Subject: A hand-launched camera aircraft for our field crews

Hello,

We inspect power lines, pipelines and fences in open country, and we build most of our own field equipment. We need a hand-launched, battery-powered fixed-wing surveillance drone, 30 a year. Our workshop will look after them, so batteries, electronics and control actuators must come out with hand tools. It should be a middle-priced product: crews will damage some, and we repair rather than replace.

It must stay up for 1.5 hours on one charge and send live pictures from 10 km in clear line of sight. The picture must hold steady while the camera looks ahead, straight down and to either side. We start with a small daylight zoom camera. Later sensors will be 0.3 kg heavier and bring the complete camera head to 1 kg.

One person carries it, puts it together within 15 minutes and launches it. Ready to fly with the heaviest head it may weigh 9 kg, span 3 m and measure 2.2 m in length. Taken apart for our pickups, no piece may be longer than 1.6 m.

It is thrown by hand into a breeze. In still air we use an elastic cord that pulls with up to 150 N. Keep the stalling speed below 13 m/s, and let it stand a 4 g pull-up. There is never a runway: it comes down on rough pasture, and the camera should survive that every time.

People handle it close to the propeller. Anyone nearby must be able to see that the motor cannot start.

Expect dust, wet grass, strong sun and 0 to 40 °C.

Regards,
Field Equipment Manager

---

## Loads from a throw, a pull-up and a pasture

The design mass is 7.0 kg. Adding up the pieces gives about 7.7 kg, or 8.0 kg with the heavy head, so I size on 8.0 kg.

- **Stall:** the wing has 0.91 × 0.29 + 2 × 0.875 × 0.255 = 0.71 m². At a lift coefficient of 1.3, √(2 × 78.5 / (1.225 × 0.71 × 1.3)) = 11.8 m/s.
- **4 g:** each outer panel carries 31 % of 314 N, less about 0.7 kg of its own weight at 4 g: 70 N. This can happen from 24 m/s, twice the stall.
- **Landing:** sinking at 2 m/s and stopping in 25 mm gives 2² / (2 × 0.025) = 80 m/s², about 8 g.
- **Cruise:** 7.0 kg at a glide ratio of 11 and 14 m/s needs 87 W in the air. At 60 % efficiency, plus 30 W for electronics, that is about 180 W.

## Layout

| Choice | Taken | Alternative, and why it loses |
|---|---|---|
| Wing | Three pieces, joints 455 mm from the middle | Two halves also pack, but their joint takes 71 N m instead of 29. The 20 × 1 mm joiner would reach 263 MPa, against a yield of 276 |
| Tail boom | Split 554 mm behind the wing | In one piece the fuselage is 1.98 m long, over the 1.6 m limit |
| Battery | Under the wing | 300 mm further forward, the 1.95 kg pack moves the balance 76 mm; the usable range is about 20 mm |
| Propeller | Nose, folding | Behind the wing it clears the camera's view, but needs a pylon or twin booms and spins behind the thrower's hand |
| Camera head | Under the nose, roll then pitch | A pan-and-tilt turret under the belly meets the ground first |

## A wing that comes apart

The joiner sees 70 N × 0.42 m = 29 N m; over its 270 mm³ that is 109 MPa. The 22 × 0.9 mm centre spar sees 71 N m at mid-span, 235 MPa. It is therefore 7075-T6, which yields near 500 MPa; 6061 would leave almost nothing.

Nylon root ribs set 4.5° of dihedral. Their latches only stop the panels sliding off, while the joiners carry lift. Two M5 thumb screws hold the centre panel.

The section is flat underneath, so a foam slab lies flat on the router. Pockets leave a roof of at least 3 mm, and a 0.3 mm skin closes them.

## Balance with two camera heads

With the pack fully aft, the estimated balance point is 189 mm ahead of the trailing edge, 35 % of chord. The heavy head moves it 0.3 × (700 − 189) / 8.0 = 19 mm forward, to 28 %. Both ends of the range are used up. Three 8 mm foam packers trim it in steps of 2 mm.

## Launching and landing on the belly

The hook hangs between two 1.5 mm aluminium keels. At worst the cord pulls 76 mm below the pivot, and the stop pin sits 19 mm from it: 150 × 76 / 19 = 600 N, or about 40 MPa on the pin holes. The ground folds the hook into the pad.

The foam pad is 44 mm deep. An open 203 mm blade would reach 20 mm below it, so the blades fold back against pins. Folded, a blade that stops pointing down stays about 16 mm above the pad's sole, and the camera head about 36 mm.

## Torque at every axis

| Axis | Needed | Available: rated / peak |
|---|---|---|
| Propeller, direct | About 0.2 N m cruising; 1.2 at the 50 A launch limit | 0.8 / 1.2 |
| Camera roll, pitch, direct | 0.08 N m: 1 kg, 2 mm off balance, 4 g | 0.1 / 0.17 |
| Aileron | 0.29 N m at 24 m/s | 0.39 / 1.15 |
| Rudder | 0.15 N m at 24 m/s | 0.39 / 1.15 |
| Tailplane | 0.33 N m at 24 m/s; 0.51 in the flare | 0.42 / 1.27 |

The surface loads use assumed coefficients. Apart from a fixed stub at the middle of its nose, the whole tailplane moves, because 45° of up travel stalls the aircraft for landing. Its pivot lies about 11 mm ahead of the centre of lift, which keeps the servo small. The flare exceeds the continuous rating for a few seconds only.

The camera motors turn on 15 × 24 × 5 mm bearings. With a new sensor the whole head must balance within 4 mm, or the peak torque cannot hold it at 4 g. Travel is ±170° in roll and −120 to +110° in pitch, with stops 2.5° beyond to protect the cables.

## Making thirty a year

Thirty sets don't pay for injection moulds, so shapes come from files or simple forming tools.

| Pieces | Material | Process, and what it asks |
|---|---|---|
| Pod shells | ASA, 1.2 mm | Vacuum forming; split at the widest line so both halves release |
| Cowl, saddle, tail fitting, gimbal housings, latches | PA12 | Powder sintering; bearing seats in the tail fitting reamed |
| Frames, bulkheads, trays, belly hatch | Plywood, 3 and 4 mm | Laser; tabs and slots locate those that are bonded |
| Wings, tail, control surfaces | Rigid foam | Routing, then sealing and paint |
| Spine, boom, wing spars | Aluminium 7075-T6 tube | Sawing; drilled where pinned |
| Joiners, boom sleeve | Aluminium 6061-T6 tube | Bending; turning |
| Motor cups, bearing plates / gimbal shafts | 6061-T6 / 7075-T6 | Turning |
| Hook, keels | 7075-T6 | Laser, drilling, reaming for pressed pins; only the hook is anodised |
| Control horns, tail lever | Phenolic laminate | Laser; eyes drilled |
| Surface hinges | PET, 0.1 mm | Laser |

Motor, blades, servos, camera, radios, battery, bearings and fasteners are bought.

## Power and wiring

The 22.2 V, 20 Ah lithium-ion pack holds 444 Wh. A 60 A fuse covers 50 A for the motor and 10 A for four converters; the pack has four cells side by side, so each must be good for 15 A. All motor current passes a red plug on top of the pod; pulled out, it breaks the circuit in plain sight.

Keyed 12-pin plugs seated in the wing joints connect as the joints close. The tail's plug is pushed in by hand. The 900 MHz aerial stands upright through the wing, and the 2.4 GHz video aerial hangs from the boom.

## Assembly and repair

Side frames, battery tray and beams slot together first. Spine, saddle and bulkheads follow, then the shells are bonded on. Motor and camera head form one nose unit on four screws. The three main boards share a tray; with the battery out, it drops through the belly after four screws. Wing and rudder servos lie under screwed covers; the tailplane servo is screwed into the tail fitting.

## Check against the brief

| Target | Verdict |
|---|---|
| 1.5 h | Met by estimate: 444 × 0.8 / 180 = 2.0 h at 7.0 kg. At 8.0 kg cruising takes 87 × (8 / 7)^1.5 / 0.6 + 30 = 207 W, which leaves 444 × 0.8 / 207 = 1.7 h. The pack has 5 Ah cells because 4 Ah cells of the same size would give only about 1.4 h. Flights must confirm it, as glide ratio and efficiency are guesses and a pack at 0 °C must still give 207 × 1.5 = 310 Wh |
| 10 km link | To be tested |
| Head to 1 kg | To be tested: the balance holds by estimate, with no margin left; weigh the first aircraft |
| Steady picture | Missed straight ahead at full zoom. The two axes cannot correct yaw there, so the camera has electronic image stabilisation, which crops the picture; every later sensor needs it too. If the crop spares a tenth of the picture at each edge, it takes up 5° of yaw in a view 50° wide, but only 0.5° at 10x, and yaw in gusts outruns that. The gimbal board therefore limits zoom straight ahead to what flights show to be steady. That leaves the miss open: either the head gains a yaw axis, or the buyer agrees to less zoom ahead. Otherwise to be tested |
| View down and sideways | Met: −90° of pitch looks down, and ±90° of roll from there looks to either side, all within the travel |
| View ahead | Partly missed: above about 41° down it looks through the turning propeller. Question to the buyer: is that picture good enough? If not, the propeller must leave the nose, which means a new layout |
| 9 kg | Met by estimate, 8.0 kg |
| 3 m span, 2.2 m length | Met: 2.70 and 1.98 m |
| 1.6 m packed | Met: the pod with its spine is 1.41 m |
| 15 minutes, one person | To be tested |
| Throw into a breeze | Not shown: hand speed and breeze together must pass 11.8 m/s, so throws of an 8.0 kg dummy have to be measured |
| 150 N cord | Hook and pins met: 150 × 64 / 150 = 64 MPa in the hook's neck, against near 500, and 325 × 5.75 / 12.3 = 152 MPa bending the pins, against about 250; the nylon hook block is to be tested |
| Stall below 13 m/s | Likely but not proven: 11.8 m/s assumes a lift coefficient of 1.3. The wing must reach at least 1.07, which a stall test has to confirm |
| 4 g | Spars and joiners met; root ribs, foam cores and wing saddle to be tested |
| Rough pasture | Missed by estimate, and still to be tested. The pad suits a flared landing, not a long stalled descent. A folded blade that stops pointing down hits the ground once the pad gives 16 mm, less than the 25 mm assumed, or beyond about 3° nose-down; beyond 8° the head can touch too. The pad must be more than 44 + 25 − 16 = 53 mm deep and keep its depth further forward, at some cost in drag; how deep and how far, for nose-down landings, has to be worked out. The launch hook hangs only 45 mm below the present pad, so it may have to grow too |
| Motor visibly dead | Met: the red plug carries the motor's whole supply, and its empty socket shows on top of the pod |
| Dust, wet grass, sun, 0 to 40 °C | To be tested, above all the top hatch's sponge seal. Cooling air also brings dust and water in through the open inlets, so the boards need a protective coating, which isn't specified. A bead of silicone fills the notch where the pitch motor's lead leaves, as the bare metal edge could chafe the lead and the gap would let dust into the motor. The roll motor has the same cup, so silicone also fills its unused notch and stop-pin hole, flush at the hole because the fork turns 1 mm away. None of this silicone is in the model yet |
| Repair with hand tools | Met for battery, boards and servos, and for controller, radios and sensors, held by ties or tape. Missed for the tail lamp and several plugs and sockets, which are glued in and need screwed or clipped seats |
| 30 a year | Met: the only moulds are simple formers for the pod shells |
| Middle price | Not costed; the parts list has to be priced before release |

## Too low at the nose

The model that follows doesn't have the deeper pad yet: it still carries the 44 mm one. That holds up its release, as do the buyer's answers on the view and the zoom ahead.

design.py (build123d, millimetres) builds the pieces and their assembly, and ends with product, the parts list, where each made piece names the folder of its shop programs. Its other words: bodies: what moves as one, the first standing still; joins: how the copies of a body hold; joints: a tree, each at 0 in the pose drawn; stops: copies that meet at the end of a range; loops: pins that close a linkage; springs: their two ends; cables: drawn only; order: each copy with the way it comes from, and how far; show: about six seconds of the product at work; stands: false if it is held, hung or bolted down; in_place: wound, tied or threaded where it sits; yearly: how many are made in a year; spec: the ratings, loads, sizes and flows of such a product; drives: what moves each axis; tools: tool points with their payload; balances: it walks, flies, swims or balances. Part 1 of 5:

FILE: design.py
"""Hand-launched surveillance aeroplane: pod, three-piece high wing, tube boom, camera head.

x runs along the right wing, y forward, z up. Stations (y) count from the centre wing's trailing edge and
heights (z) from the boom's axis; AIR lifts that datum until the launching hook touches the floor.
"""
import functools
import math

from build123d import *


DATUM_Z = 228
GLUE = 0.1  # bond line, and the play of a bonded seat
PLY = 3
TAP_PILOT, BIG_TAP_PILOT = 1.7, 2.3  # for thread-forming screws 2.2 and 2.9
TAP_DRILL, TAP_RUN_OUT, CLEARANCE = {2: 1.6, 2.5: 2.05, 3: 2.5, 4: 3.3}, 1.5, {2: 2.2, 2.5: 2.7, 3: 3.4, 4: 4.5}  # by metric thread
RIG_PIN, RIG_PIN_L = 3, 6  # dowels that clock and stop the bonded tube joints
PIN_SEAT = {3: 2.99, 5: 4.98}  # reamed holes for ISO 2338 m6 dowels that only their press fit holds

WING_Z = 38
CHORD, TIP_CHORD = 290, 220
JOINT_X = 455  # half of the centre panel, over its ribs
ROOT_RIB = 5
PANEL_SPAN = 875
DIHEDRAL, SWEEP = 4.5, 4  # the trailing edge sweeps forward
TRAILING_EDGE, WING_WEDGE, WEDGE_SHARE = 1.4, 12, 0.4  # the rear of the section is a plain wedge
FOIL_TOP = [(50, 10.4), (60, 11.6), (70, 12), (80, 11.5), (90, 9.6), (95, 7.6), (98.5, 5.3)]  # per cent of the chord
FOIL_NOSE = [(100, 3.1), (98.8, 1.2), (96, 0.3), (92, 0)]
TIP_CAP = [(0, 1, 1), (7, 0.99, 0.92), (13, 0.96, 0.68), (18, 0.9, 0.3)]  # x, shares of chord and thickness
TIP_CAP_ROOM = [(0, 0.86, 0.82), (7, 0.84, 0.72), (14, 0.76, 0.4)]
SKIN, SKIN_REAR = 0.3, 34
SPAR_D, SPAR_WALL, SPAR_Y, OUTER_SPAR, SPAR_START = 22, 0.9, 205, 560, 4
SPAR_Z = (SPAR_D + GLUE) / 2
JOINER_D, JOINER_WALL, JOINER_LEG, JOINER_BEND = 20, 1, 120, 100
JOINER_PIN_X, JOINER_PIN_L = 24, 32
JOINER_KNEE = SPAR_Z * math.tan(math.radians(DIHEDRAL / 2))
BAY, BAY_PITCH, BAY_STEP, BAY_R, BAY_REAR, ROOF, SPAR_LAND = 126, 134, 20, 9, 44, 3, 14  # lightening bays
CENTRE_BAY_X, OUTER_BAY_X = 30, 48
DUCT_Y, DUCT_W, DUCT_DEPTH, OUTER_DUCT_DEPTH = 174, 8.1, 18, 10  # cable channel
NOTCH_Y, NOTCH_DEPTH, CENTRE_NOTCH, OUTER_NOTCH = (88, 187), 16, 22, 40  # room for the joint's fittings
PIN_Y, LATCH_Y, FITTING_Z = 100, 135, 8
LATCH_W, LATCH_REACH, LATCH_Z, LATCH_T, BARB, LATCH_PLAY = 12, 32, 6, 2, 1.4, 0.5
WING_SCREW_Y = (157, 250)
BUSH_D, BUSH_FLANGE, BUSH_SEAT, BUSH_TOP, BUSH_PILOT = 12, 24, 28, 33, 8
AERIAL_Y, AERIAL_Z, AERIAL_RAKE, AERIAL_HOLE_Y, AERIAL_HOLE = 104, 22, 6, 101, 17
PITOT_X, PITOT_Z, PITOT_D, PITOT_DEPTH, CROSSING_X, CROSSING_DEPTH = 320, 10, 6, 36, 405, 29
GNSS, GNSS_AT, AIRSPEED, AIRSPEED_AT = (38, 38, 10), (-230, 167), (24, 18, 10), (372, 238)
SENSOR_WINDOW, SENSOR_PATCH, PATCH_T = (46, 40), (62, 56), 0.2

# ---- Control surfaces, servos and links
AILERON_CHORD, AILERON_END, END_GAP = 80, 645, 2
HINGE_GAP, HINGE_BEVEL, TAPE_W, TAPE_T = 2, 30, 25, 0.1
AILERON_HORN_X, RUDDER_HORN_X = 260, 80
HORN_T, HORN_FLOOR, HORN_FOOT, HORN_EYE = 2, 7, (15, 31), (4, 25)
LINK, ARM, EYE_D, ROD_D, CLEVIS, CLEVIS_W, ROD_GRIP, ROD_THREAD = 56, 14, 2.05, 2, 17, 6, 6, 10
SERVO_Y, SERVO_T, SERVO_H, SERVO_NECK, SERVO_Z, SERVO_LEAD_Y = (-7.5, 22.5), 10, 35, 4, 6.2, 18
SERVO_LUGS = [(-21, -11), (-21, 26)]
SERVO_BAY, SERVO_BAY_R, SERVO_BAY_DEPTH, COVER_T = (-60, 12, -17, 32), 4, 12.5, 1
CONNECTOR, CONNECTOR_AT = (2.6, 7.9, 28), (-50, 17)  # mated servo plug and socket, under the bay's cover
COVER_SCREWS = [(x, y) for x in (-56, 8) for y in (-13, 28)]

CREASE_Z, BELLY_Z, CHIN_Y, SHELL, SHOULDER_R, SILL_R, SEAM, SKIRT = -45, -134, 520, 1.2, 22, 4, 0.15, 14
POD = [  # y, half widths at crease and deck, deck z, half width at the keel, keel z, bilge radius
    (70, 57, 27, 19, 49, -150, 22),
    (146, 67, 32, 20, 58, -151, 24),
    (222, 70, 34, 22, 61, -151, 25),
    (298, 70, 35, 26, 61, -151, 25),
    (374, 70, 35, 30, 61, -151, 26),
    (450, 68, 35, 33, 60, -151, 29),
    (527, 63, 33, 35, 56, -150, 37),
    (604, 55, 30, 35, 49, -147, 48)]
POD_REAR, POD_FRONT = POD[0][0], POD[-1][0]
LINING, SEAM_LAP, SEAM_STRIP_T = SHELL + GLUE, 9, 1  # strips behind the crease join the shells
NOSE_FRAME_Y, NOSE_FRAME_T, NOSE_SCREW_Y, NOSE_LUG, NOSE_SEAT, NOSE_SCREW_HOLE = 582, 1.4, 591, (12, 6), 3, 6.5
COWL_LUG, COLLAR_LUG = (35.7, 3.8, 72), (49.5, 135)  # x, z and lean; radius and lean
CAP_WALL, STERN_RAKE, STERN_Y = 1.4, 18, -19
STERN = [  # y on the boom's axis, rake, half widths at crease, deck and keel, deck and bilge radii
    (POD_REAR, 0, 57, 27, 49, 22, 4), (22, 10, 44, 22, 39, 19, 5), (STERN_Y, STERN_RAKE, 23, 19, 21, 16, 6)]
OUTLET, OUTLET_R = (-17, 17, -129, -79), 4
PORT_D, PORT_PITCH, PORT_SEAT = 8, 0.75, 3.5  # M8 x 0.75 panel thread
PORT_WELL, PORT_SINK = 13, 6  # the button lies below the skin, clear of the launcher's hand
NOSE_Y, COWL_WALL = 800, 1.2
COWL = [  # y, then the corners at keel, crease and deck: x, z, radius
    (POD_FRONT, (54, -66, 3), (55, -45, 12), (30, 35, 22)),
    (660, (52, -66, 4), (54, -44, 16), (29, 35, 22)),
    (715, (44, -64, 10), (49, -36, 25), (26, 34, 22)),
    (760, (29, -48, 19), (41, -18, 27), (21, 32, 24)),
    (NOSE_Y, (17, -29, 27), (33, 0, 27), (17, 29, 27))]
COWL_SCREWS = [(-38, -30), (38, -30), (-24, 21), (24, 21)]
GUIDE_Y, GUIDE_Z = 747, -37  # keeps the motor's leads off its bell
INLET, INLET_R, INLET_ANGLE, INLET_DEPTH, DRAIN_D, DRAIN_AT = (26, 12), 37, 130, 44, 3, (50, 620)  # ram air for motor and controller
SCOOP, SCOOP_X, SCOOP_Y, SCOOP_Z, SCOOP_LEAN, SCOOP_BED, SCOOP_THROAT = (24, 30, 8), -55.5, (382, 424), -14, 24, 0.7, 12
SILL_Z = BELLY_Z + 0.5  # the formed sheet draws thinnest at the sill
PAD_RIM, GASKET, GASKET_GAP = 5, 3, 2.2
PAD_Z = SILL_Z - GASKET_GAP - PLY
PAD = [  # y, half widths at rim and sole, depth, radius
    (46, 33, 24, 9, 4), (85, 49, 35, 27, 17), (135, 56, 43, 41, 27), (210, 59, 48, 44, 30), (300, 60, 49, 44, 30),
    (390, 59, 47, 44, 30), (450, 56, 41, 42, 28), (488, 51, 34, 30, 19), (517, 44, 27, 15, 9)]
PAD_CELL_R = 11
PAD_CELLS = [  # air cells of the cushion: x, y, width, length, depth
    (0, 144, 64, 62, 22), (0, 215, 68, 68, 30), (0, 289, 68, 68, 30), (-24, 394, 24, 88, 27), (24, 394, 24, 88, 27)]
BELLY_OPENING, BELLY_SCREW_Y = (-41, 41, 76, 498), (62, 338, 488)
SCREW_WELL, SCREW_WELL_DEPTH, KEY_HOLE = 10, 10, 7  # the pad keeps the undone screws in the hatch
BELLY_BOSS, BEAM_Y = 12, BELLY_SCREW_Y[1:]
HOOK_T, HOOK_Y, HOOK_ROOT_Z, HOOK_TIP_Y = 6, (452, 466), -183, 380
HOOK_PIN_D, HOOK_PIVOT, HOOK_SWING, HOOK_PLAY = 5, (472, -146), 53, 0.2  # the ground folds the hook into the pad
HOOK_STOP, HOOK_EYE, HOOK_HORN, HOOK_EYE_D = (19, 12), (23, 36), (28, 50), 3  # radius from the pivot, degrees above aft
SPRING_D, SPRING_WIRE, SPRING_COILS, SPRING_FREE, SPRING_FITTED, SPRING_RISE, SPRING_PIN_D = 10, 0.8, 22, 35, 46, 10, 3
KEEL_Y, KEEL_T, KEEL_GAP, KEEL_FOOT, KEEL_FOOT_T, KEEL_EAR_Y, KEEL_EAR_Z = (329, 497), 1.5, 13, 26, 1.2, 444, -153
KEEL_X = KEEL_GAP / 2 + KEEL_T
TRUNK_Y, TRUNK_TOP, TRUNK_WALL = (345.5, 480.5), -114, 1.2
HATCH, HATCH_R, HATCH_SCREW_Y, HATCH_SEAT_Z = (-30, 30, 370, 570), 14, (384, 556), (27, 32)
SEAL_W, SEAL_T, SEAL_SQUEEZED, LEDGE_T = 4, 2, 1.3, 1.2
PYLON_Y, PYLON_W, PYLON_FOOT = (122, 290), 46, 12
SADDLE_STRAP, SADDLE_KEY = 18.5, (20, 3)  # half widths; the keys clock the saddle in the middle bulkhead

# ---- Frame and equipment, all inside the pod
MID_BULKHEAD_Y, FIREWALL_T, FRAME_X, FRAME_Z, HALVING_Z = 300, 4, 43, (-128, -32), -80
END_TAB, TAB, ARCH_Z = (-92, -56), 26, -26
BATTERY_TRAY, BATTERY_TRAY_Z, BATTERY_TABS = (80, 262), -41, (95, 160, 224)
BOARD_TRAY, BOARD_TRAY_Z, CLEAT, CLEAT_PITCH, CLEAT_SEAT = (-40, 40, 300, 542), -112, (48, 8, 7), 40, 3.5
BATTERY, BATTERY_Y, BATTERY_PAD, STRAP_Y, STRAP_W, STRAP_T = (77, 146, 82), 146, 3, (124, 196), 20, 1.5
PACKER, PACKERS = 8, 3  # each one that is moved behind the pack brings the balance 2 mm forward
PACK_FRONT = BATTERY_Y + BATTERY[1] / 2
STOP_Y, STOP_Z, STOP_WALL, STOP_TENON, BATTERY_SOCKET_AT = PACK_FRONT + PACKERS * PACKER, -72, 2, (10, 16), (-18, 272)
TIE_W, TIE_T, BUNDLE_W, HARNESS_Y, LOOM_BAR_Y, LOOM_BAR_Z, LOOM_BAR_W = 3.6, 1.2, 14, 254, 558, -106, 12
PCB, STANDOFF, DAMPER, DAMPER_STUD = 1.6, 10, 8, 6
POWER_BOARD, AUTOPILOT, GIMBAL_BOARD = (78, 92), (76, 66), (72, 56)
POWER_Y, AUTOPILOT_Y, GIMBAL_BOARD_Y, BOARD_HOLE_IN = 358, 446, 512, 4
ESC, ESC_Y, RADIO, RADIO_Y, WALL_UNIT_Z = (80, 34, 14), 480, (60, 34, 12), 490, -49
UNIT_TIE_Y, UNIT_BAR_Z = (470, 500), WALL_UNIT_Z - ESC[1] / 2
ARMING_X, ARMING_Y, ARMING_Z, XT90, XT90_L, XT90_POLE = 10, 335, 32, (11, 22), 18, 5.5
PLUG, PLUG_R, PLUG_GRIP, PLUG_L, SOCKET_L = (16, 8), 2, 0.04, 8, 10

BOOM_D, BOOM_WALL, SPINE_FRONT, BOOM_JOINT_Y, BOOM_END_Y, BOOM_SEAM = 32, 0.8, 306, -554, -715, 0.5
LOCK_Y, LOCK_HOLE, BOOM_PIN_Y = BOOM_JOINT_Y + 45, 4.1, (BOOM_JOINT_Y - 25, BOOM_END_Y + 18)
SLEEVE_D, SLEEVE_BORE, SLEEVE_IN, SLEEVE_BOND = 30.2, 28, 90, 45
VIDEO_Y, VIDEO_Z, VIDEO_LEAD_Y, VIDEO_AERIAL_Y, VIDEO_AERIAL_TILT = (-340, -266), 19, -282, -265, 20
VIDEO_LEAD_HOLE = 8
SMA_HOLE, SMA_D, SMA_PITCH = 6.5, 6.35, 0.706  # SMA, 1/4-36 UNS
SMA_FLANGE, SOCKET_PAD, SOCKET_SEAT = 12.7, (18, 26), 1
DECK_Z, DECK_FRONT, CONE_Y = 10, -832, -975
FITTING_WALL = 2.4
CONE = [(CONE_Y, 16, 0), (-1020, 14.5, 0), (-1065, 11, 1), (-1095, 7, 4), (-1110, 4.5, 5)]  # y, radius, z
FIN_T, FIN_NOSE, RUDDER_Y, RUDDER_Z, RUDDER_WEDGE = 16, 45, -1032, 12, 11
FIN = [(0, 166), (278, 121), (296, 116), (309, 106), (317, 90), (322, 62)]  # height, chord ahead of the hinge
RUDDER_CHORD, RUDDER_TIP_CHORD = 77, 67
FIN_POST_D, FIN_POST_WALL, FIN_POST_Y, FIN_POST_UP, FIN_POST_DOWN, FIN_DUCT_D = 8, 1, (-902, -932), 70, 20, 9
TAIL_T, TAIL_NOSE, TAIL_TAPER, TAIL_REAR_Y, TAIL_Z = 12, 24, 55, -976, 32
TAILPLANE = [(0, 176), (345, 121), (360, 116), (370, 106), (375, 90)]  # x, chord
TAIL_NOTCH_W, TAIL_STUB_W, TAIL_BRIDGE, TAIL_SWEEP_R = 40, 64, (-6, 15), 28.5  # the bridge between the notches counts from the pivot
TAIL_SPAR, TAIL_SPAR_WALL, TAIL_SPAR_Y = (440, 8, 8), 1, 123
PIVOT_Y, PIVOT_Z, PIVOT_D, LUG_W, LUG_R, LUG_PLAY = -855, 17, 4, 30, 6, 0.3  # just ahead of the tailplane's centre of lift
TAIL_BEARING_D, TAIL_BEARING_W, TAIL_RING_D, TAIL_FLANGE_D, TAIL_FLANGE_T = 9, 4, 5.6, 10.3, 1  # flanged bearing F684
TAIL_BEARING_SEAT = TAIL_BEARING_D - 0.03  # reamed for a press fit
TAIL_SCREW_X, TAIL_SCREW_Y, TAIL_POST_D = 43, (-12, 20), 8  # from the pivot
CLAMP_EAR, CLAMP_T, CLAMP_BITE, BRACKET_T = 8, 2, 0.3, 2.5
LEVER, LEVER_LEAN, LEVER_X, LEVER_SCREW, LEVER_TENON, BRACKET_X = 20, 12, 26, (7, 2), (-2, 11), -25
TAIL_SERVO_Y, TAIL_SERVO_T, TAIL_SERVO_H, TAIL_SERVO_EARS, TAIL_SERVO_LUGS = (-7.5, 27.5), 15, 28, 12, (-11.5, 31.5)
CLIP_GROOVE, CLIP_T = 3.2, 0.6  # DIN 6799

# ---- Camera head
HEAD_Y, HEAD_Z, HEAD_R, HEAD_ROOM = 700, -95, 50, 56
COLLAR_D, COLLAR_L = 104, 12
ROLL_RANGE, PITCH_RANGE = (-170, 170), (-120, 110)
STOP_LUG, STOP_LUG_R, STOP_PIN, STOP_PIN_R = 5.5, 42, 3, 16  # stops that save the cables, 2.5 degrees past each range
BALL_X, BALL_WALL, LID_Y, WINDOW_D, WINDOW_T, WINDOW_Y, LID_SCREW_Z = 40, 1.6, 32, 32, 2, 44, 29
CHEEK_X, FORK_REAR, FORK_WEB, FORK_FRONT, CHEEK_SCREW_Y, CHEEK_SCREW_Z = 41, -82, -66, -40, -53, 13
FORK_MOUTH, FORK_FACE_T = 64, 1.5  # the opening behind the ball has a blunt rim
LOOM, FINE, PHASE_WIRE = 1.3, 0.45, 0.6  # pitch of the three strands that run to the ball, and their loose PTFE cores
CAMERA, CAMERA_REAR, CAMERA_SCREW_Z = (32, 58, 38), -28, 12
# One gimbal drive serves roll and pitch; z = 0 is the closed face of its cup
CUP_D, CUP_L, CUP_PCD, STATOR_D, STATOR_SEAT, STACK = 50, 23, 45, 40, -10.6, 8
CUP_NECK, CUP_NECK_L, LINER_FLANGE, LINER_FLANGE_T, HUB_WASHER = 44, 12, 7.6, 0.6, 1
BEARING_D, BEARING_BORE, BEARING_W, LIP, LIP_D = 24, 15, 5, 1, 21  # bearing 6802
PLATE_D, PLATE_T, PLATE_RIM = 54, 6, 1.5
JOURNAL, BEARING_SEAT, ROTOR_SEAT, SHAFT_BORE, SHAFT_OUT, HUB_PCD = 15.01, 24.01, 16.96, 6.8, 3, 11
ENCODER_D, ENCODER_HOLE, ENCODER_PITCH, ENCODER_GAP, MAGNET_D, MAGNET_T = 37, 7, 30, 5, 24, 2.5
ANGLE_SENSOR_R = MAGNET_D / 2 + 1.5  # just outside the magnet's rim
LEAD_R, LEAD_ANGLE, LEAD_D = 16.5, 30, 6  # where the roll motor's lead and plug leave through the plate
LEAD_NOTCH, LINER_BORE = (6, 3.5), 6.1  # the pitch motor's lead leaves by the notch; the liners pass a 4-way JST SH plug
CUP_M, CUP_THREAD, HUB_M, HUB_THREAD, ENCODER_M, PLATE_SINK_D, PLATE_SINK = 2.5, 7, 2, 6, 2, 5, 3
HUB_HOLE, CUP_LUG_HOLE = 2.4, 2.9  # ISO 273 medium in sintered pieces that a shaft's end or the cup centres
ROTOR_END = STATOR_SEAT - STACK - 2

# ---- Propeller drive; z = 0 is the cowl's nose
MOTOR_D, MOTOR_L, MOTOR_PCD, MOTOR_SHAFT = 50, 55, 30, 6
MOUNT_D, MOUNT_T, MOUNT_BORE, MOUNT_Z, VENT_D, VENT_PCD = 52, 3, 12, -5, 9, 34
MOUNT_KEY = (2.5, 6)  # depth and width of four keys that take the motor's torque
DRIVER_D, DRIVER_Z, DRIVER_BORE, STUD_D, STUD_END, SET_SCREW_Z = 16, 2, 10, 8, 38, 7
YOKE, YOKE_Z, YOKE_R, BLADE_PIVOT, BLADE_ROOT, BLADE_EYE, RELIEF_D = (70, 16, 10), 18, 2, 30, 8, 6, 3
YOKE_SLOT, BLADE_HEEL, BLADE_NECK = BLADE_ROOT + 0.2, (2.2, -6.8), (17, -3.5)
FOLD, FOLD_PIN, FOLD_TOUCH, YOKE_EAR, YOKE_EAR_X = 38, 3, 0.36, 8.5, 26.5  # pins stop the blades short of the camera head
PROP_D, PROP_PITCH = 406, 203  # 16 x 8 inch
BLADE = [(44, 10, 6), (70, 24, 4), (105, 32, 3.4), (145, 28, 2.6), (180, 19, 1.8), (PROP_D / 2, 7, 1)]  # radius, chord, thickness
SPINNER_OUT = [(27, 3), (21, 34), (5, 61)]  # radius and z on one arc
SPINNER_IN = [(25.2, 3), (23.5, 18), (20.5, 30), (17, STUD_END)]
SPINNER_SEAT, SPINNER_WELL, SPINNER_M, SPINNER_THREAD, SET_SCREW_M, BLADE_BOLT_HOLE = 42, 6, 3, 7.5, 4, 3.1


def sin(degrees):
    return math.sin(math.radians(degrees))


def cos(degrees):
    return math.cos(math.radians(degrees))


def tan(degrees):
    return math.tan(math.radians(degrees))


def circle_of(pcd, count, start=0):
    return [(pcd / 2 * cos(start + 360 * k / count), pcd / 2 * sin(start + 360 * k / count)) for k in range(count)]


def board_holes(size):
    return [(sx * (size[0] / 2 - BOARD_HOLE_IN), sy * (size[1] / 2 - BOARD_HOLE_IN)) for sx in (-1, 1) for sy in (-1, 1)]


# ---- Frames of reference
def frame(origin, z, x):
    return Plane(origin, x_dir=x, z_dir=z).location


def point(place, x=0, y=0, z=0):
    return tuple((place * Pos(x, y, z)).position)


def way(place, x, y, z):
    return tuple(Vector(point(place, x, y, z)) - place.position)


def left(place):
    """The place on the left side that answers to one on the right."""
    (px, py, pz), (xx, xy, xz), (zx, zy, zz) = point(place), way(place, 1, 0, 0), way(place, 0, 0, 1)
    return frame((-px, py, pz), (-zx, zy, zz), (xx, -xy, -xz))


def turned_over(thickness):
    return Pos(0, 0, thickness) * Rot(0, 180, 0)


def servo_place(wedge, depth, x):
    """The servo's bay in a hinge's frame, one link ahead of the horn's eye."""
    _, y, z = point(Rot(180 + wedge, 0, 0), 0, *HORN_EYE)
    return Pos(x, y + math.sqrt(LINK**2 - (SERVO_Z - ARM - depth - z) ** 2), -depth)


AFT, FORWARD, TO_RIGHT, TO_LEFT, DOWN = Rot(90, 0, 0), Rot(-90, 0, 0), Rot(0, 90, 0), Rot(0, -90, 0), Rot(180, 0, 0)  # where z points
AIR = Pos(0, 0, DATUM_Z)
WING = AIR * Pos(0, 0, WING_Z)
JOINT = WING * Pos(JOINT_X, 0, 0)
PANEL_ON_RIB = Pos(ROOT_RIB, 0, 0) * Rot(0, -DIHEDRAL, 0)
PANEL = JOINT * PANEL_ON_RIB
HINGE_DEPTH = TRAILING_EDGE + AILERON_CHORD / cos(SWEEP) * tan(WING_WEDGE)
HINGE_ON_PANEL = Rot(0, 0, SWEEP) * Pos(0, AILERON_CHORD, HINGE_DEPTH)
BAY_ON_PANEL = HINGE_ON_PANEL * servo_place(WING_WEDGE, HINGE_DEPTH, AILERON_HORN_X)
AILERON = PANEL * HINGE_ON_PANEL * Rot(180 + WING_WEDGE, 0, 0)
FIN_ROOT = AIR * Pos(0, RUDDER_Y, DECK_Z) * TO_LEFT
HINGE_ON_FIN = Pos(RUDDER_Z - DECK_Z, 0, FIN_T / 2)
BAY_ON_FIN = HINGE_ON_FIN * servo_place(RUDDER_WEDGE / 2, FIN_T, RUDDER_HORN_X)
FIN_DUCT_Y = RUDDER_Y + BAY_ON_FIN.position.Y + SERVO_LEAD_Y
RUDDER = FIN_ROOT * HINGE_ON_FIN * Rot(180 + RUDDER_WEDGE / 2, 0, 0)
PIVOT = AIR * Pos(0, PIVOT_Y, PIVOT_Z)
TAIL = AIR * Pos(0, TAIL_REAR_Y, TAIL_Z)
LEVER_EYE = (LEVER * sin(LEVER_LEAN), -LEVER * cos(LEVER_LEAN))
TAIL_AXIS_Y = PIVOT_Y + (LEVER - ARM) * sin(LEVER_LEAN) + math.sqrt(LINK**2 - (PIVOT_Z - (LEVER - ARM) * cos(LEVER_LEAN)) ** 2)
TAIL_SERVO = AIR * Pos(LEVER_X, TAIL_AXIS_Y, 0) * TO_RIGHT
HEAD = AIR * Pos(0, HEAD_Y, HEAD_Z)
ROLL_DRIVE = AIR * Pos(0, POD_FRONT + PLATE_T + CUP_L, HEAD_Z) * FORWARD
PITCH_DRIVE = HEAD * Pos(BALL_X, 0, 0) * TO_RIGHT
PITCH_IDLER = HEAD * Pos(-BALL_X, 0, 0) * TO_LEFT
PLATES = [ROLL_DRIVE * Pos(0, 0, -CUP_L - PLATE_T), HEAD * Pos(-BALL_X, 0, 0) * TO_RIGHT * Rot(0, 0, 90)]
ENCODERS = [PLATES[0] * Pos(0, 0, -ENCODER_GAP - PCB), PLATES[1] * turned_over(PLATE_T + ENCODER_GAP + PCB)]
PROP = AIR * Pos(0, NOSE_Y, 0) * FORWARD
BLADES = [PROP * Rot(0, 0, a) * Pos(BLADE_PIVOT, 0, YOKE_Z + YOKE[2] / 2) for a in (0, 180)]
AERIAL = Pos(0, AERIAL_Y, AERIAL_Z) * Rot(AERIAL_RAKE, 0, 0)
VIDEO_AERIAL = Pos(0, VIDEO_AERIAL_Y, 0) * Rot(0, -90 - VIDEO_AERIAL_TILT, 0) * Pos(0, 0, BOOM_D / 2)
VIDEO_SOCKET = AIR * VIDEO_AERIAL * Pos(0, 0, SOCKET_SEAT)
COWL_LUGS = [Pos(s * COWL_LUG[0], NOSE_SCREW_Y, COWL_LUG[1]) * Rot(0, s * COWL_LUG[2], 0) for s in (1, -1)]
COLLAR_LUGS = [Pos(0, NOSE_SCREW_Y, HEAD_Z) * Rot(0, s * COLLAR_LUG[1], 0) * Pos(0, 0, COLLAR_LUG[0]) for s in (1, -1)]
NOSE_LUGS = COWL_LUGS + COLLAR_LUGS
COLLAR = Pos(0, POD_FRONT, HEAD_Z) * FORWARD
SCOOPS = [Pos(SCOOP_X, y, SCOOP_Z) * Rot(0, SCOOP_LEAN - 90, 0) for y in SCOOP_Y]
TRANSOM = Pos(0, STERN_Y, 0) * Rot(90 + STERN_RAKE, 0, 0)
STERN_PORTS = [frame(at, (-10, -7, -2), (7, -10, 0)) for at in ((-30.5, 22, -97), (-38, 38, -115))]  # switch, ground socket
PORTS = [AIR * place * Pos(0, 0, -PORT_SINK) for place in STERN_PORTS]
POWER = AIR * Pos(0, POWER_Y, BOARD_TRAY_Z + PLY + STANDOFF)
PILOT = AIR * Pos(0, AUTOPILOT_Y, BOARD_TRAY_Z + PLY + DAMPER)
GIMBAL = AIR * Pos(0, GIMBAL_BOARD_Y, BOARD_TRAY_Z + PLY + STANDOFF)
ESC_PLACE = AIR * frame((FRAME_X, ESC_Y, WALL_UNIT_Z), (-1, 0, 0), (0, 1, 0))
RADIO_PLACE = AIR * frame((-FRAME_X, RADIO_Y, WALL_UNIT_Z), (1, 0, 0), (0, 1, 0))

# Sockets on the boards: x, y from the board's middle
POWER_PORTS = {"battery": (-14, -33), "motor": (18, -33), "switch": (-33, -20), "servos": (-21, 40), "pilot": (0, 41), "gimbal": (18, 41)}
PILOT_PORTS = {"servos": (-19, -26), "power": (1, -27), "esc": (16, -27), "ailerons": (-33, -12), "sensors": (-33, 10), "tail": (33, -10), "video": (33, 16),
               "radio": (-17, 28), "ground": (-3, 26), "gimbal": (15, 28)}
GIMBAL_PORTS = {"power": (20, -22), "pilot": (-1, -23), "roll": (20, 21), "pitch": (-1, 21), "encoder": (-31, 0), "ball": (-16.5, 23)}
ENCODER_PORTS = {"gyro": (-13, 0), "angle": (4, -10)}


# ---- Sketches that several pieces use
def station(y):
    """Across the aeroplane; it faces aft."""
    return Plane.XZ.offset(-y)


def level(z):
    return Plane.XY.offset(z)


def side(x):
    return Plane.YZ.offset(x)


def outline(plane, corners):
    """A polygon; a corner's third number is its radius."""
    with BuildSketch(plane) as sketch:
        Polygon(*[corner[:2] for corner in corners], align=None)
        for x, y, radius in (corner for corner in corners if len(corner) > 2):
            fillet(sketch.vertices().sort_by_distance((x, y, 0))[0], radius)
    return sketch.sketch


def oblong(plane, x0, x1, y0, y1, radius=0):
    with BuildSketch(plane) as sketch:
        with Locations(((x0 + x1) / 2, (y0 + y1) / 2)):
            Rectangle(abs(x1 - x0), abs(y1 - y0))
        if radius:
            fillet(sketch.vertices(), radius)
    return sketch.sketch


def centred(plane, width, height, radius=0, at=(0, 0)):
    return oblong(plane, at[0] - width / 2, at[0] + width / 2, at[1] - height / 2, at[1] + height / 2, radius)


def discs(plane, diameter, *centres):
    with BuildSketch(plane) as sketch:
        with Locations(*(centres or [(0, 0)])):
            Circle(diameter / 2)
    return sketch.sketch


def symmetric(right):
    """The corners of a section, from those of its right side, lowest first."""
    return [*right, *[(-x, *rest) for x, *rest in reversed(right)]]


def inset(corners, wall):
    """The corners of the room inside a section."""
    moved = []
    for before, corner, after in zip(corners[-1:] + corners[:-1], corners, corners[1:] + corners[:1]):
        here = Vector(corner[:2])
        u, v = (here - Vector(before[:2])).normalized(), (Vector(after[:2]) - here).normalized()
        here += (v - u) * (wall / u.cross(v).Z)
        moved.append((here.X, here.Y, *[radius - wall for radius in corner[2:]]))
    return moved


def mirrored(right):
    with BuildPart() as piece:
        add(right)
        mirror(about=Plane.YZ, mode=Mode.REPLACE)
    return piece.part


def make_tube(diameter, bore, length):
    with BuildPart() as tube:
        extrude(discs(Plane.XY, diameter), length)
        Hole(bore / 2)
    return tube.part


CUT = Mode.SUBTRACT


# ==== Wing
def foil_top(chord):
    knee = (WEDGE_SHARE * chord, TRAILING_EDGE + WEDGE_SHARE * chord * tan(WING_WEDGE))
    return [(0, TRAILING_EDGE), knee, *[(y * chord / 100, TRAILING_EDGE + z * chord / 100) for y, z in FOIL_TOP]]


def foil(x, chord, rear=0, long=1, thick=1):
    """The flat-bottomed wing section; long and thick shrink it about its core."""
    core_y, core_z = 0.7 * chord, 0.045 * chord
    points = [(0, 0), *foil_top(chord), *[(y * chord / 100, z * chord / 100) for y, z in FOIL_NOSE]]
    camber = [core_z * min(y / (chord / 2), 1) for y, _ in points]
    points = [(rear + core_y + (y - core_y) * long, mid + (z - mid) * thick + 6 * (1 - long)) for (y, z), mid in zip(points, camber)]
    with BuildSketch(side(x)) as sketch:
        with BuildLine():
            Polyline(points[-1], *points[:3])
            Spline(*points[2:], tangents=[Vector(points[2]) - Vector(points[1]), Vector(points[0]) - Vector(points[-1])])
        make_face()
    return sketch.sketch


def pocket_depth(chord, y):
    top = foil_top(chord)
    (y0, z0), (y1, z1) = next(pair for pair in zip(top, top[1:]) if pair[1][0] >= y)
    return math.floor(z0 + (z1 - z0) * (y - y0) / (y1 - y0) - ROOF)


def flat_front(chord):
    return FOIL_NOSE[-1][0] * chord / 100


def bay(x, chord, rear, first):
    """Pockets (x0, x1, y0, y1, depth) of one bay: steps that follow the top skin, then the one ahead of the spar."""
    behind, ahead, nose = SPAR_Y - SPAR_LAND, SPAR_Y + SPAR_LAND, round(rear + flat_front(chord) - 6)
    steps = [(x, x + BAY, y, behind, pocket_depth(chord, y - rear)) for y in range(round(rear + first), behind - 34, BAY_STEP)]
    return [*steps, (x, x + BAY, ahead, nose, pocket_depth(chord, nose - rear))]


def centre_bays():
    right = [CENTRE_BAY_X + k * BAY_PITCH for k in range(3)]
    return [bay(x, CHORD, 0, BAY_REAR) for x in sorted(right + [-x - BAY for x in right])]


def outer_bays():
    bays = []
    for x in (OUTER_BAY_X + k * BAY_PITCH for k in range(6)):
        chord = CHORD + (TIP_CHORD - CHORD) * (x + BAY) / PANEL_SPAN
        pockets = bay(x, chord, (x + BAY) * tan(SWEEP), AILERON_CHORD + 10 if x < AILERON_END else BAY_REAR)
        bays.append(pockets[-1:] if x < AILERON_HORN_X < x + BAY else pockets)
    return bays


def bay_rooms(bays):
    rooms = []
    for pockets in bays:
        with BuildPart() as room:
            for *sides, depth in pockets:
                extrude(oblong(Plane.XY, *sides, BAY_R), depth)
        rooms += room.solids()
    return rooms


def spar_channel(x):
    with BuildSketch(side(x)) as sketch:
        with Locations((SPAR_Y, 0)):
            SlotCenterToCenter(2 * SPAR_Z, 2 * SPAR_Z, rotation=90)
    return sketch.sketch


def servo_bay(plane, play=0):
    x0, x1, y0, y1 = SERVO_BAY
    return oblong(plane, x0 - play, x1 + play, y0 - play, y1 + play, SERVO_BAY_R + play)


CORE_X = JOINT_X - PLY
WING_SCREWS = [(0, y) for y in WING_SCREW_Y]


def centre_blank():
    with BuildPart() as blank:
        extrude(foil(-CORE_X, CHORD), 2 * CORE_X, dir=(1, 0, 0))
    return blank.part


def centre_pockets():
    """(sketch, depth) of what is routed into the underside besides the bays and the spar's channel."""
    notches = [(oblong(Plane.XY, s * (CORE_X - CENTRE_NOTCH), s * (CORE_X + 6), *NOTCH_Y, 4), NOTCH_DEPTH) for s in (-1, 1)]
    ducts = [(oblong(Plane.XY, s * PLUG[0] / 2, s * (CORE_X - 12), DUCT_Y - DUCT_W / 2, DUCT_Y + DUCT_W / 2, 3.5), DUCT_DEPTH) for s in (-1, 1)]
    return [*notches, *ducts,
            (centred(Plane.XY, 2 * PLUG[0], DUCT_W, 3.5, (0, DUCT_Y)), PLUG_L - SKIN),  # the shoulder behind the plug
            (centred(Plane.XY, DUCT_W, 60, 3.5, (CROSSING_X, SPAR_Y)), CROSSING_DEPTH)]


def make_centre_wing():
    with BuildPart() as core:
        add(centre_blank())
        add(bay_rooms(centre_bays()), mode=CUT)
        for sketch, depth in centre_pockets():
            extrude(sketch, depth, mode=CUT)
        extrude(spar_channel(0), JOINT_X, both=True, mode=CUT)
        extrude(discs(Plane.XY, BUSH_D + GLUE, *WING_SCREWS), BUSH_SEAT, mode=CUT)
        extrude(discs(level(BUSH_SEAT), BUSH_FLANGE + 2 * GLUE, *WING_SCREWS), 12, mode=CUT)
        extrude(discs(Plane.XY, AERIAL_HOLE, (0, AERIAL_HOLE_Y)), 40, mode=CUT)
        extrude(discs(station(CHORD + 1), PITOT_D + GLUE, (PITOT_X, PITOT_Z)), PITOT_DEPTH, mode=CUT)
    return core.part


def panel_blank():
    with BuildPart() as blank:
        loft([foil(0, CHORD), foil(PANEL_SPAN, TIP_CHORD, PANEL_SPAN * tan(SWEEP))], ruled=True)
    return blank.part


def ahead_of_edge(x, distance):
    return (x, x * tan(SWEEP) + distance / cos(SWEEP))


def aileron_cutout():
    edge = AILERON_CHORD + HINGE_GAP / 2
    return outline(Plane.XY, [(-10, -10), (AILERON_END, -10), (*ahead_of_edge(AILERON_END, edge), 3.5), ahead_of_edge(-10, edge)])


def panel_pockets():
    spar_end = SPAR_START + OUTER_SPAR
    return [(oblong(Plane.XY, -6, OUTER_NOTCH, *NOTCH_Y, 4), NOTCH_DEPTH - 1),
            (oblong(Plane.XY, OUTER_NOTCH - 6, AILERON_HORN_X + SERVO_BAY[0], DUCT_Y - DUCT_W / 2, DUCT_Y + DUCT_W / 2, 3.5), OUTER_DUCT_DEPTH),
            (servo_bay(Plane(BAY_ON_PANEL), GLUE), SERVO_BAY_DEPTH),
            (centred(Plane.XY, DUCT_W, JOINER_PIN_L + 12, 3.5, (JOINER_PIN_X, SPAR_Y)), SPAR_Z + RIG_PIN / 2),  # the joiner's pin lies on its floor
            (oblong(Plane.XY, spar_end, spar_end + 10, SPAR_Y - 14, SPAR_Y + 14, 3.5), SPAR_D + 1)]  # run-out of the spar's channel


@functools.cache
def make_right_wing():
    with BuildPart() as core:
        add(panel_blank())
        extrude(aileron_cutout(), 40, mode=CUT)
        add(bay_rooms(outer_bays()), mode=CUT)
        for sketch, depth in panel_pockets():
            extrude(sketch, depth, mode=CUT)
        extrude(spar_channel(0), SPAR_START + OUTER_SPAR + 2, mode=CUT)
    return core.part


def make_left_wing():
    return mirrored(make_right_wing())


def make_centre_skin():
    with BuildPart() as skin:
        extrude(oblong(Plane.XY, -CORE_X, CORE_X, SKIN_REAR, flat_front(CHORD)), SKIN)
        with Locations(*WING_SCREWS):
            Hole(BUSH_D / 2 + 0.5)
        with Locations((0, AERIAL_HOLE_Y)):
            Hole(AERIAL_HOLE / 2)
        extrude(centred(Plane.XY, PLUG[0] + 1, PLUG[1] + 1, PLUG_R, (0, DUCT_Y)), SKIN, mode=CUT)
        for at in (GNSS_AT, AIRSPEED_AT):
            extrude(centred(Plane.XY, *SENSOR_WINDOW, 4, at), SKIN, mode=CUT)
    return skin.part


def make_sensor_patch():
    """Self-adhesive film; it peels off to change a sensor."""
    with BuildPart() as patch:
        extrude(centred(Plane.XY, *SENSOR_PATCH, 8), PATCH_T)
    return patch.part


def make_outer_skin():
    hinge, step = AILERON_CHORD + HINGE_GAP, AILERON_END + END_GAP
    with BuildPart() as skin:
        extrude(outline(Plane.XY, [ahead_of_edge(0, hinge), ahead_of_edge(step, hinge), ahead_of_edge(step, SKIN_REAR), ahead_of_edge(PANEL_SPAN, SKIN_REAR),
                                   ahead_of_edge(PANEL_SPAN, flat_front(TIP_CHORD)), (0, flat_front(CHORD))]), SKIN)
        extrude(servo_bay(Plane(BAY_ON_PANEL), 0.5), SKIN, mode=CUT)
        with Locations((13, LATCH_Y)):
            Hole(8)  # a finger lifts the latch here
    return skin.part


@functools.cache
def make_right_tip_cap():
    with BuildPart() as cap:
        loft([foil(x, TIP_CHORD, 0, long, thick) for x, long, thick in TIP_CAP])
        loft([foil(x, TIP_CHORD, 0, long, thick) for x, long, thick in TIP_CAP_ROOM], mode=CUT)
    return cap.part


def make_left_tip_cap():
    return mirrored(make_right_tip_cap())


def make_centre_spar():
    return make_tube(SPAR_D, SPAR_D - 2 * SPAR_WALL, 2 * JOINT_X)


def make_outer_spar():
    with BuildPart() as spar:
        add(make_tube(SPAR_D, SPAR_D - 2 * SPAR_WALL, OUTER_SPAR))
        extrude(discs(Plane.XZ, RIG_PIN + GLUE, (0, JOINER_PIN_X - SPAR_START)), SPAR_D, both=True, mode=CUT)
    return spar.part


JOINER_PIN = ((JOINER_PIN_X - JOINER_KNEE) * cos(DIHEDRAL), (JOINER_PIN_X - JOINER_KNEE) * sin(DIHEDRAL))


def make_wing_joiner():
    with BuildPart() as joiner:
        with BuildLine(Plane.XZ):
            FilletPolyline((-JOINER_LEG, 0), (0, 0), (JOINER_LEG * cos(DIHEDRAL), JOINER_LEG * sin(DIHEDRAL)), radius=JOINER_BEND)
        with BuildSketch(side(-JOINER_LEG)):
            Circle(JOINER_D / 2)
            Circle(JOINER_D / 2 - JOINER_WALL, mode=CUT)
        sweep()
        chamfer([face.outer_wire().edge() for face in joiner.faces().filter_by(GeomType.PLANE)], 0.5)
        extrude(discs(Plane.XZ, RIG_PIN + GLUE, JOINER_PIN), JOINER_D, both=True, mode=CUT)
    return joiner.part


def latch_window(plane):
    return oblong(plane, LATCH_Y - LATCH_W / 2 - 0.6, LATCH_Y + LATCH_W / 2 + 0.6, LATCH_Z - 0.1, LATCH_Z + LATCH_T + BARB + 0.6)


def plug_seat(plane, at):
    return centred(plane, PLUG[0] + GLUE, PLUG[1] + GLUE, PLUG_R, at)


def make_joint_rib():
    with BuildPart() as rib:
        extrude(foil(0, CHORD), PLY, dir=(1, 0, 0))
        extrude(oblong(Plane.YZ, SPAR_Y - 6, SPAR_Y + 6, -1, SPAR_Z), PLY, mode=CUT)
        extrude(discs(Plane.YZ, SPAR_D + GLUE, (SPAR_Y, SPAR_Z)), PLY, mode=CUT)
        extrude(centred(Plane.YZ, 5.2, 4.2, 2, (PIN_Y, FITTING_Z)), PLY, mode=CUT)  # the incidence pin is free along the chord
        extrude(latch_window(Plane.YZ), PLY, mode=CUT)
        extrude(plug_seat(Plane.YZ, (DUCT_Y, FITTING_Z)), PLY, mode=CUT)
    return rib.part


@functools.cache
def make_right_root_rib():
    """A wedge that sets the dihedral, with the spring latch that catches behind the centre wing's rib."""
    low, high, catch = LATCH_Z, LATCH_Z + LATCH_T, -PLY - LATCH_PLAY
    with BuildPart() as rib:
        extrude(foil(0, CHORD), ROOT_RIB + 1, dir=(1, 0, 0))
        split(bisect_by=Plane(PANEL_ON_RIB * TO_LEFT))
        extrude(discs(Plane.YZ, 9, (PIN_Y, FITTING_Z)), 14)
        extrude(discs(Plane.YZ, 4 + GLUE, (PIN_Y, FITTING_Z)), 12, mode=CUT)
        extrude(spar_channel(0), ROOT_RIB, mode=CUT)
        extrude(plug_seat(Plane.YZ, (DUCT_Y, FITTING_Z)), ROOT_RIB, mode=CUT)
        extrude(oblong(Plane.YZ, LATCH_Y - LATCH_W / 2 - 1, LATCH_Y + LATCH_W / 2 + 1, low - 1, high + 2), ROOT_RIB, mode=CUT)
        extrude(outline(station(LATCH_Y), [(1, high + 3), (LATCH_REACH, high + 3), (LATCH_REACH, high), (catch - 5, high), (catch - 5, low + 0.6), (catch - 1, low - BARB),
                                           (catch, low - BARB), (catch, low), (LATCH_REACH + 4, low), (LATCH_REACH + 4, high + 6.8), (1, high + 6.8)]), LATCH_W / 2, both=True)
    return rib.part


def make_left_root_rib():
    return mirrored(make_right_root_rib())


def make_wing_bush():
    """Hard point through the core; its foot is the dowel that finds the saddle."""
    foot, r = -SKIN - BUSH_PILOT, BUSH_D / 2
    with BuildPart() as bush:
        revolve(outline(Plane.XZ, [(2.75, foot), (r - 0.8, foot), (r, foot + 0.8), (r, BUSH_SEAT), (BUSH_FLANGE / 2, BUSH_SEAT), (BUSH_FLANGE / 2, BUSH_TOP, 1), (2.75, BUSH_TOP)]), Axis.Z)
    return bush.part


# ==== Control surfaces: the hinge is the x axis, and the taped face lies on z = 0
def flap_section(chord, wedge):
    nose = HINGE_GAP / 2
    peak = (TRAILING_EDGE + (chord - nose) * tan(wedge)) / (1 + tan(HINGE_BEVEL) * tan(wedge))
    return [(nose, 0), (chord, 0), (chord, TRAILING_EDGE), (nose + peak * tan(HINGE_BEVEL), peak)]


def horn_slot(x):
    with BuildSketch(level(HORN_FLOOR)) as sketch:
        with Locations((x, sum(HORN_FOOT) / 2)):
            SlotCenterToCenter(HORN_FOOT[1] - HORN_FOOT[0], HORN_T, rotation=90)
    return sketch.sketch


def make_flap(plan, section, horn_x):
    with BuildPart() as flap:
        extrude(outline(side(-10), section), 700, dir=(1, 0, 0))
        extrude(outline(Plane.XY, plan), 20, mode=Mode.INTERSECT)
        extrude(horn_slot(horn_x), 12, mode=CUT)
    return flap.part


AILERON_WIDTH = AILERON_CHORD / cos(WING_WEDGE)
AILERON_SKEW = AILERON_CHORD * tan(SWEEP)
AILERON_PLAN = [(END_GAP + AILERON_SKEW, HINGE_GAP / 2), (AILERON_END - 1 + AILERON_SKEW, HINGE_GAP / 2), (AILERON_END - 1, AILERON_WIDTH), (END_GAP, AILERON_WIDTH)]
AILERON_SECTION = flap_section(AILERON_WIDTH, WING_WEDGE)
RUDDER_SPAN = FIN[-1][0] + DECK_Z - RUDDER_Z
RUDDER_PLAN = [(0, HINGE_GAP / 2), (RUDDER_SPAN, HINGE_GAP / 2), (RUDDER_SPAN, RUDDER_TIP_CHORD, 8), (0, RUDDER_CHORD, 3)]
RUDDER_SECTION = flap_section(RUDDER_CHORD, RUDDER_WEDGE)
AILERON_TAPE = (10, AILERON_END)


@functools.cache
def make_right_aileron():
    return make_flap(AILERON_PLAN, AILERON_SECTION, AILERON_HORN_X)


def make_left_aileron():
    return mirrored(make_right_aileron())


def make_rudder():
    return make_flap(RUDDER_PLAN, RUDDER_SECTION, RUDDER_HORN_X)


def make_aileron_hinge():
    with BuildPart() as tape:
        extrude(centred(Plane.XY, AILERON_TAPE[1] - AILERON_TAPE[0], TAPE_W), TAPE_T)
    return tape.part


def make_rudder_hinge():
    half, kink = TAPE_W / 2, RUDDER_WEDGE / 2
    end = (-half * cos(kink), -half * sin(kink))
    with BuildPart() as tape:
        extrude(outline(Plane.YZ, [end, (0, 0, 2), (half, 0), (half, TAPE_T), (-TAPE_T * tan(kink / 2), TAPE_T, 2 + TAPE_T),
                                   (end[0] - TAPE_T * sin(kink), end[1] + TAPE_T * cos(kink))]), RUDDER_SPAN, dir=(1, 0, 0))
    return tape.part

def horn_blank():
    (front, rear), (y, z) = HORN_FOOT, HORN_EYE
    with BuildPart() as horn:
        extrude(outline(Plane.YZ, [(front, HORN_FLOOR), (rear, HORN_FLOOR), (rear, 14), (y + 3, z + 3.5, 3), (y - 3.5, z + 3.5, 3), (y - 3.5, z - 4, 3), (front, 16.5)]), HORN_T / 2, both=True)
    return horn.part


def make_control_horn():
    with BuildPart() as horn:
        add(horn_blank())
        extrude(discs(Plane.YZ, EYE_D, HORN_EYE), HORN_T, both=True, mode=CUT)
    return horn.part


@functools.cache
def make_servo_frame():
    """z = 0 is the outer face of the wing or fin, x = 0 the plane of the servo's arm."""
    floor = SERVO_Z + SERVO_T / 2
    with BuildPart() as tray:
        extrude(servo_bay(level(COVER_T)), SERVO_BAY_DEPTH - COVER_T)
        extrude(oblong(Plane.XY, SERVO_BAY[0] + 7.5, 2, SERVO_BAY[2] + 1.2, SERVO_BAY[3] - 1.2), floor, mode=CUT)
        extrude(oblong(Plane.XY, SERVO_BAY[0] + 1.2, SERVO_BAY[1] - 1.2, -9, 24), floor, mode=CUT)
        extrude(oblong(Plane.XY, SERVO_BAY[0], -40, SERVO_LEAD_Y - 6, 24), floor, mode=CUT)  # the lead's way out
        extrude(oblong(Plane.XY, -34, -9, -2, 17, 3), SERVO_BAY_DEPTH, mode=CUT)
        extrude(discs(level(SERVO_Z + 1), 6, *SERVO_LUGS), floor - SERVO_Z - 1)
        with Locations(*SERVO_LUGS, *COVER_SCREWS):
            Hole(TAP_PILOT / 2)
    return tray.part


def make_left_servo_frame():
    return mirrored(make_servo_frame())


def make_servo_cover():
    with BuildPart() as cover:
        extrude(servo_bay(Plane.XY), COVER_T)
        extrude(centred(Plane.XY, 4, 26, 1.5), COVER_T, mode=CUT)
        with Locations(*COVER_SCREWS):
            Hole(1.2)
    return cover.part


ROD_L = LINK - 2 * (CLEVIS - ROD_GRIP)


def make_push_rod():
    with BuildPart() as rod:
        extrude(discs(Plane.XY, ROD_D), ROD_L)
    return rod.part


# ==== Boom and tail
def make_spine():
    length = SPINE_FRONT - BOOM_JOINT_Y - BOOM_SEAM
    with BuildPart() as spine:
        extrude(discs(station(SPINE_FRONT), BOOM_D), length)
        extrude(discs(station(SPINE_FRONT), BOOM_D - 2 * BOOM_WALL), length, mode=CUT)
        extrude(discs(Plane.YZ, LOCK_HOLE, (LOCK_Y, 0)), BOOM_D, both=True, mode=CUT)
        extrude(discs(Plane.YZ, RIG_PIN + GLUE, (WING_SCREW_Y[1], 0)), BOOM_D, mode=CUT)
        extrude(discs(Plane.XY, VIDEO_LEAD_HOLE, (0, VIDEO_LEAD_Y)), BOOM_D, mode=CUT)
        extrude(discs(Plane(VIDEO_AERIAL), SMA_HOLE), 4, both=True, mode=CUT)
    return spine.part


def make_boom():
    with BuildPart() as boom:
        extrude(discs(station(BOOM_JOINT_Y), BOOM_D), BOOM_JOINT_Y - BOOM_END_Y)
        extrude(discs(station(BOOM_JOINT_Y), BOOM_D - 2 * BOOM_WALL), BOOM_JOINT_Y - BOOM_END_Y, mode=CUT)
        extrude(discs(Plane.YZ, RIG_PIN + GLUE, *[(y, 0) for y in BOOM_PIN_Y]), BOOM_D, mode=CUT)
    return boom.part


def make_boom_sleeve():
    with BuildPart() as sleeve:
        add(make_tube(SLEEVE_D, SLEEVE_BORE, SLEEVE_BOND + SLEEVE_IN))
        chamfer(sleeve.edges().filter_by(GeomType.CIRCLE).group_by(SortBy.RADIUS)[-1], 0.5)
        extrude(discs(Plane.YZ, LOCK_HOLE, (0, SLEEVE_BOND + LOCK_Y - BOOM_JOINT_Y)), BOOM_D, both=True, mode=CUT)
        extrude(discs(Plane.YZ, RIG_PIN + GLUE, (0, SLEEVE_BOND + BOOM_PIN_Y[0] - BOOM_JOINT_Y)), BOOM_D, mode=CUT)
    return sleeve.part


def make_boom_spacer():
    """Across the sleeve, so that the boom screw can't crush the tubes."""
    with BuildPart() as spacer:
        extrude(discs(Plane.XY, SLEEVE_BORE - GLUE), 4, both=True)
        extrude(centred(Plane.YZ, 8, 8, 2), BOOM_D, both=True, mode=Mode.INTERSECT)
        extrude(discs(Plane.YZ, LOCK_HOLE + 0.2), BOOM_D, both=True, mode=CUT)
    return spacer.part


def make_socket_holder():
    with BuildPart() as holder:
        extrude(discs(Plane.XY, SLEEVE_BORE - GLUE), -5)
        chamfer(holder.edges().sort_by(Axis.Z)[0], 0.5)
        extrude(plug_seat(Plane.XY, (0, 0)), -5, mode=CUT)
    return holder.part


def make_transmitter_saddle():
    with BuildPart() as saddle:
        extrude(oblong(level(8), -15, 15, *VIDEO_Y, 3), VIDEO_Z - 8)
        extrude(discs(station(VIDEO_Y[1]), BOOM_D + GLUE), VIDEO_Y[1] - VIDEO_Y[0], mode=CUT)
        extrude(discs(level(VIDEO_Z), VIDEO_LEAD_HOLE - 0.4, (0, VIDEO_LEAD_Y)), -6)  # lines the boom's hole as a grommet
        extrude(discs(Plane.XY, VIDEO_LEAD_HOLE - 2.4, (0, VIDEO_LEAD_Y)), VIDEO_Z, mode=CUT)
    return saddle.part


def make_socket_pad():
    """Beds the video socket on the tube; its square pocket takes the coupling torque."""
    face = Plane(VIDEO_AERIAL).offset(SOCKET_SEAT + 1.8)
    with BuildPart() as pad:
        extrude(centred(face, *SOCKET_PAD, 3), -7)
        chamfer(pad.faces().sort_by(Axis(face.origin, face.z_dir))[-1].edges(), 1)
        extrude(discs(station(VIDEO_AERIAL_Y), BOOM_D + GLUE), SOCKET_PAD[1], both=True, mode=CUT)
        extrude(centred(face, SMA_FLANGE + GLUE, SMA_FLANGE + GLUE), -1.8, mode=CUT)
        extrude(discs(face, SMA_HOLE), -7, mode=CUT)
    return pad.part


def make_tail_fitting():
    """It carries the middle of the tailplane's nose as a fixed stub, so that the rest can swing down past the boom."""
    length, ears = BOOM_END_Y - CONE_Y, LEVER_X - TAIL_SERVO_EARS
    posts, pivot, nose = [(0, y) for y in FIN_POST_Y], (PIVOT_Y, PIVOT_Z), TAIL_REAR_Y + TAILPLANE[0][1]
    lugs = [(TAIL_AXIS_Y + y, 0) for y in TAIL_SERVO_LUGS]
    with BuildPart() as room:
        extrude(discs(station(BOOM_END_Y + 35), BOOM_D - 2 * FITTING_WALL), length + 35)
        extrude(oblong(Plane.YZ, CONE_Y - 5, DECK_FRONT + 12, DECK_Z - FITTING_WALL, 20), 20, both=True, mode=CUT)
        extrude(discs(Plane.XY, FIN_POST_D + 4, *posts), 20, both=True, mode=CUT)
    with BuildPart() as stub:
        with Locations((0, TAIL_REAR_Y, TAIL_Z)):
            add(tailplane_blank())
        extrude(oblong(Plane.XY, -TAIL_STUB_W / 2, TAIL_STUB_W / 2, PIVOT_Y + TAIL_BRIDGE[1], nose + 1), 2 * TAIL_Z, mode=Mode.INTERSECT)
        extrude(oblong(level(BOOM_D / 2 - 2), -4, 4, nose - 24, nose - 6, 3.9), TAIL_Z - BOOM_D / 2 + 2)
        extrude(discs(Plane.YZ, 2 * TAIL_SWEEP_R, pivot), TAIL_STUB_W, both=True, mode=CUT)
    with BuildPart() as fitting:
        extrude(discs(station(BOOM_END_Y), SLEEVE_D), -35)
        chamfer(fitting.edges().sort_by(Axis.Y)[-1], 0.5)
        extrude(discs(station(BOOM_END_Y), BOOM_D), length)
        extrude(outline(Plane.YZ, [(CONE_Y, DECK_Z), (DECK_FRONT, DECK_Z), (DECK_FRONT + 8, 18), (CONE_Y, 18)]), 20, both=True, mode=CUT)
        extrude(oblong(Plane.YZ, PIVOT_Y - LUG_R, PIVOT_Y + LUG_R, 0, PIVOT_Z), LUG_W / 2 - TAIL_FLANGE_T, both=True)
        extrude(discs(Plane.YZ, 2 * LUG_R, pivot), LUG_W / 2 - TAIL_FLANGE_T, both=True)
        add(room.part, mode=CUT)
        add(stub.part)
        extrude(discs(Plane.YZ, TAIL_BEARING_SEAT, pivot), LUG_W, both=True, mode=CUT)
        servo_pad = oblong(side(ears), lugs[0][0] - 4, lugs[1][0] + 4, -10.5, 10.5, 2)
        extrude(servo_pad, -6)
        extrude(servo_pad, 6, mode=CUT)
        extrude(oblong(Plane.YZ, TAIL_AXIS_Y + TAIL_SERVO_Y[0] - 0.3, TAIL_AXIS_Y + TAIL_SERVO_Y[1] + 0.3, -TAIL_SERVO_T / 2 - 0.3, TAIL_SERVO_T / 2 + 0.3), 20, mode=CUT)
        extrude(discs(Plane.YZ, TAP_PILOT, *lugs), 20, mode=CUT)
        extrude(discs(Plane.YZ, RIG_PIN + GLUE, (BOOM_PIN_Y[1], 0)), 20, mode=CUT)
        extrude(discs(level(DECK_Z), FIN_POST_D + GLUE, *posts), -FIN_POST_DOWN, mode=CUT)
        extrude(centred(level(DECK_Z), FIN_DUCT_D, 16, 2, (0, FIN_DUCT_Y + 4)), -4, mode=CUT)
    return fitting.part


def make_tail_cone():
    tip_y, _, tip_z = CONE[-1]
    with BuildPart() as room:
        loft([discs(station(y), 2 * r - 5, (0, z)) for y, r, z in CONE[:-1]])
        split(bisect_by=station(CONE_Y - 2))
        extrude(discs(station(CONE_Y - 4), BOOM_D - 2 * FITTING_WALL - 2.6), -14)
        split(bisect_by=level(DECK_Z - FITTING_WALL - 1.4), keep=Keep.BOTTOM)
    with BuildPart() as cone:
        extrude(discs(station(CONE_Y), BOOM_D - 2 * FITTING_WALL - GLUE), -8)
        split(bisect_by=level(DECK_Z - FITTING_WALL - GLUE), keep=Keep.BOTTOM)
        loft([discs(station(y), 2 * r, (0, z)) for y, r, z in CONE])
        split(bisect_by=level(DECK_Z), keep=Keep.BOTTOM)
        add(room.part, mode=CUT)
        extrude(discs(station(tip_y), 5 + GLUE, (0, tip_z)), -20, mode=CUT)
    return cone.part


def tail_section(x, chord, thick, nose, rear):
    """A symmetric section: elliptic nose, flat flanks, and the given corners at its rear."""
    with BuildSketch(side(x)) as sketch:
        with BuildLine():
            Polyline((chord - nose, thick / 2), *rear, *[(y, -z) for y, z in reversed(rear)], (chord - nose, -thick / 2))
            for z in (-thick / 2, thick / 2):
                Bezier((chord - nose, z), (chord - 0.45 * nose, z), (chord, 0.55 * z), (chord, 0))
        make_face()
    return sketch.sketch


def fin_blank():
    sections = [tail_section(x, chord, FIN_T, FIN_NOSE, [(HINGE_GAP / 2, FIN_T / 2)]) for x, chord in FIN]
    with BuildPart() as blank:
        loft(sections[:2], ruled=True)
        loft(sections[1:])
    return blank.part


def fin_holes():
    """y, diameter and depth of the holes in the fin's root."""
    return [*[(y - RUDDER_Y, FIN_POST_D + GLUE, FIN_POST_UP + 2) for y in FIN_POST_Y], (FIN_DUCT_Y - RUDDER_Y, FIN_DUCT_D, RUDDER_HORN_X + SERVO_BAY[0] + 4)]


def make_fin():
    with BuildPart() as fin:
        add(fin_blank())
        extrude(servo_bay(Plane(BAY_ON_FIN), GLUE), SERVO_BAY_DEPTH, both=True, mode=CUT)
        for y, diameter, depth in fin_holes():
            revolve(outline(Plane.XY, [(0, y), (depth + 0.3 * diameter, y), (depth, y + diameter / 2), (0, y + diameter / 2)]), Axis((0, y, 0), (1, 0, 0)), mode=CUT)
    return fin.part


def make_fin_post():
    return make_tube(FIN_POST_D, FIN_POST_D - 2 * FIN_POST_WALL, FIN_POST_UP + FIN_POST_DOWN)
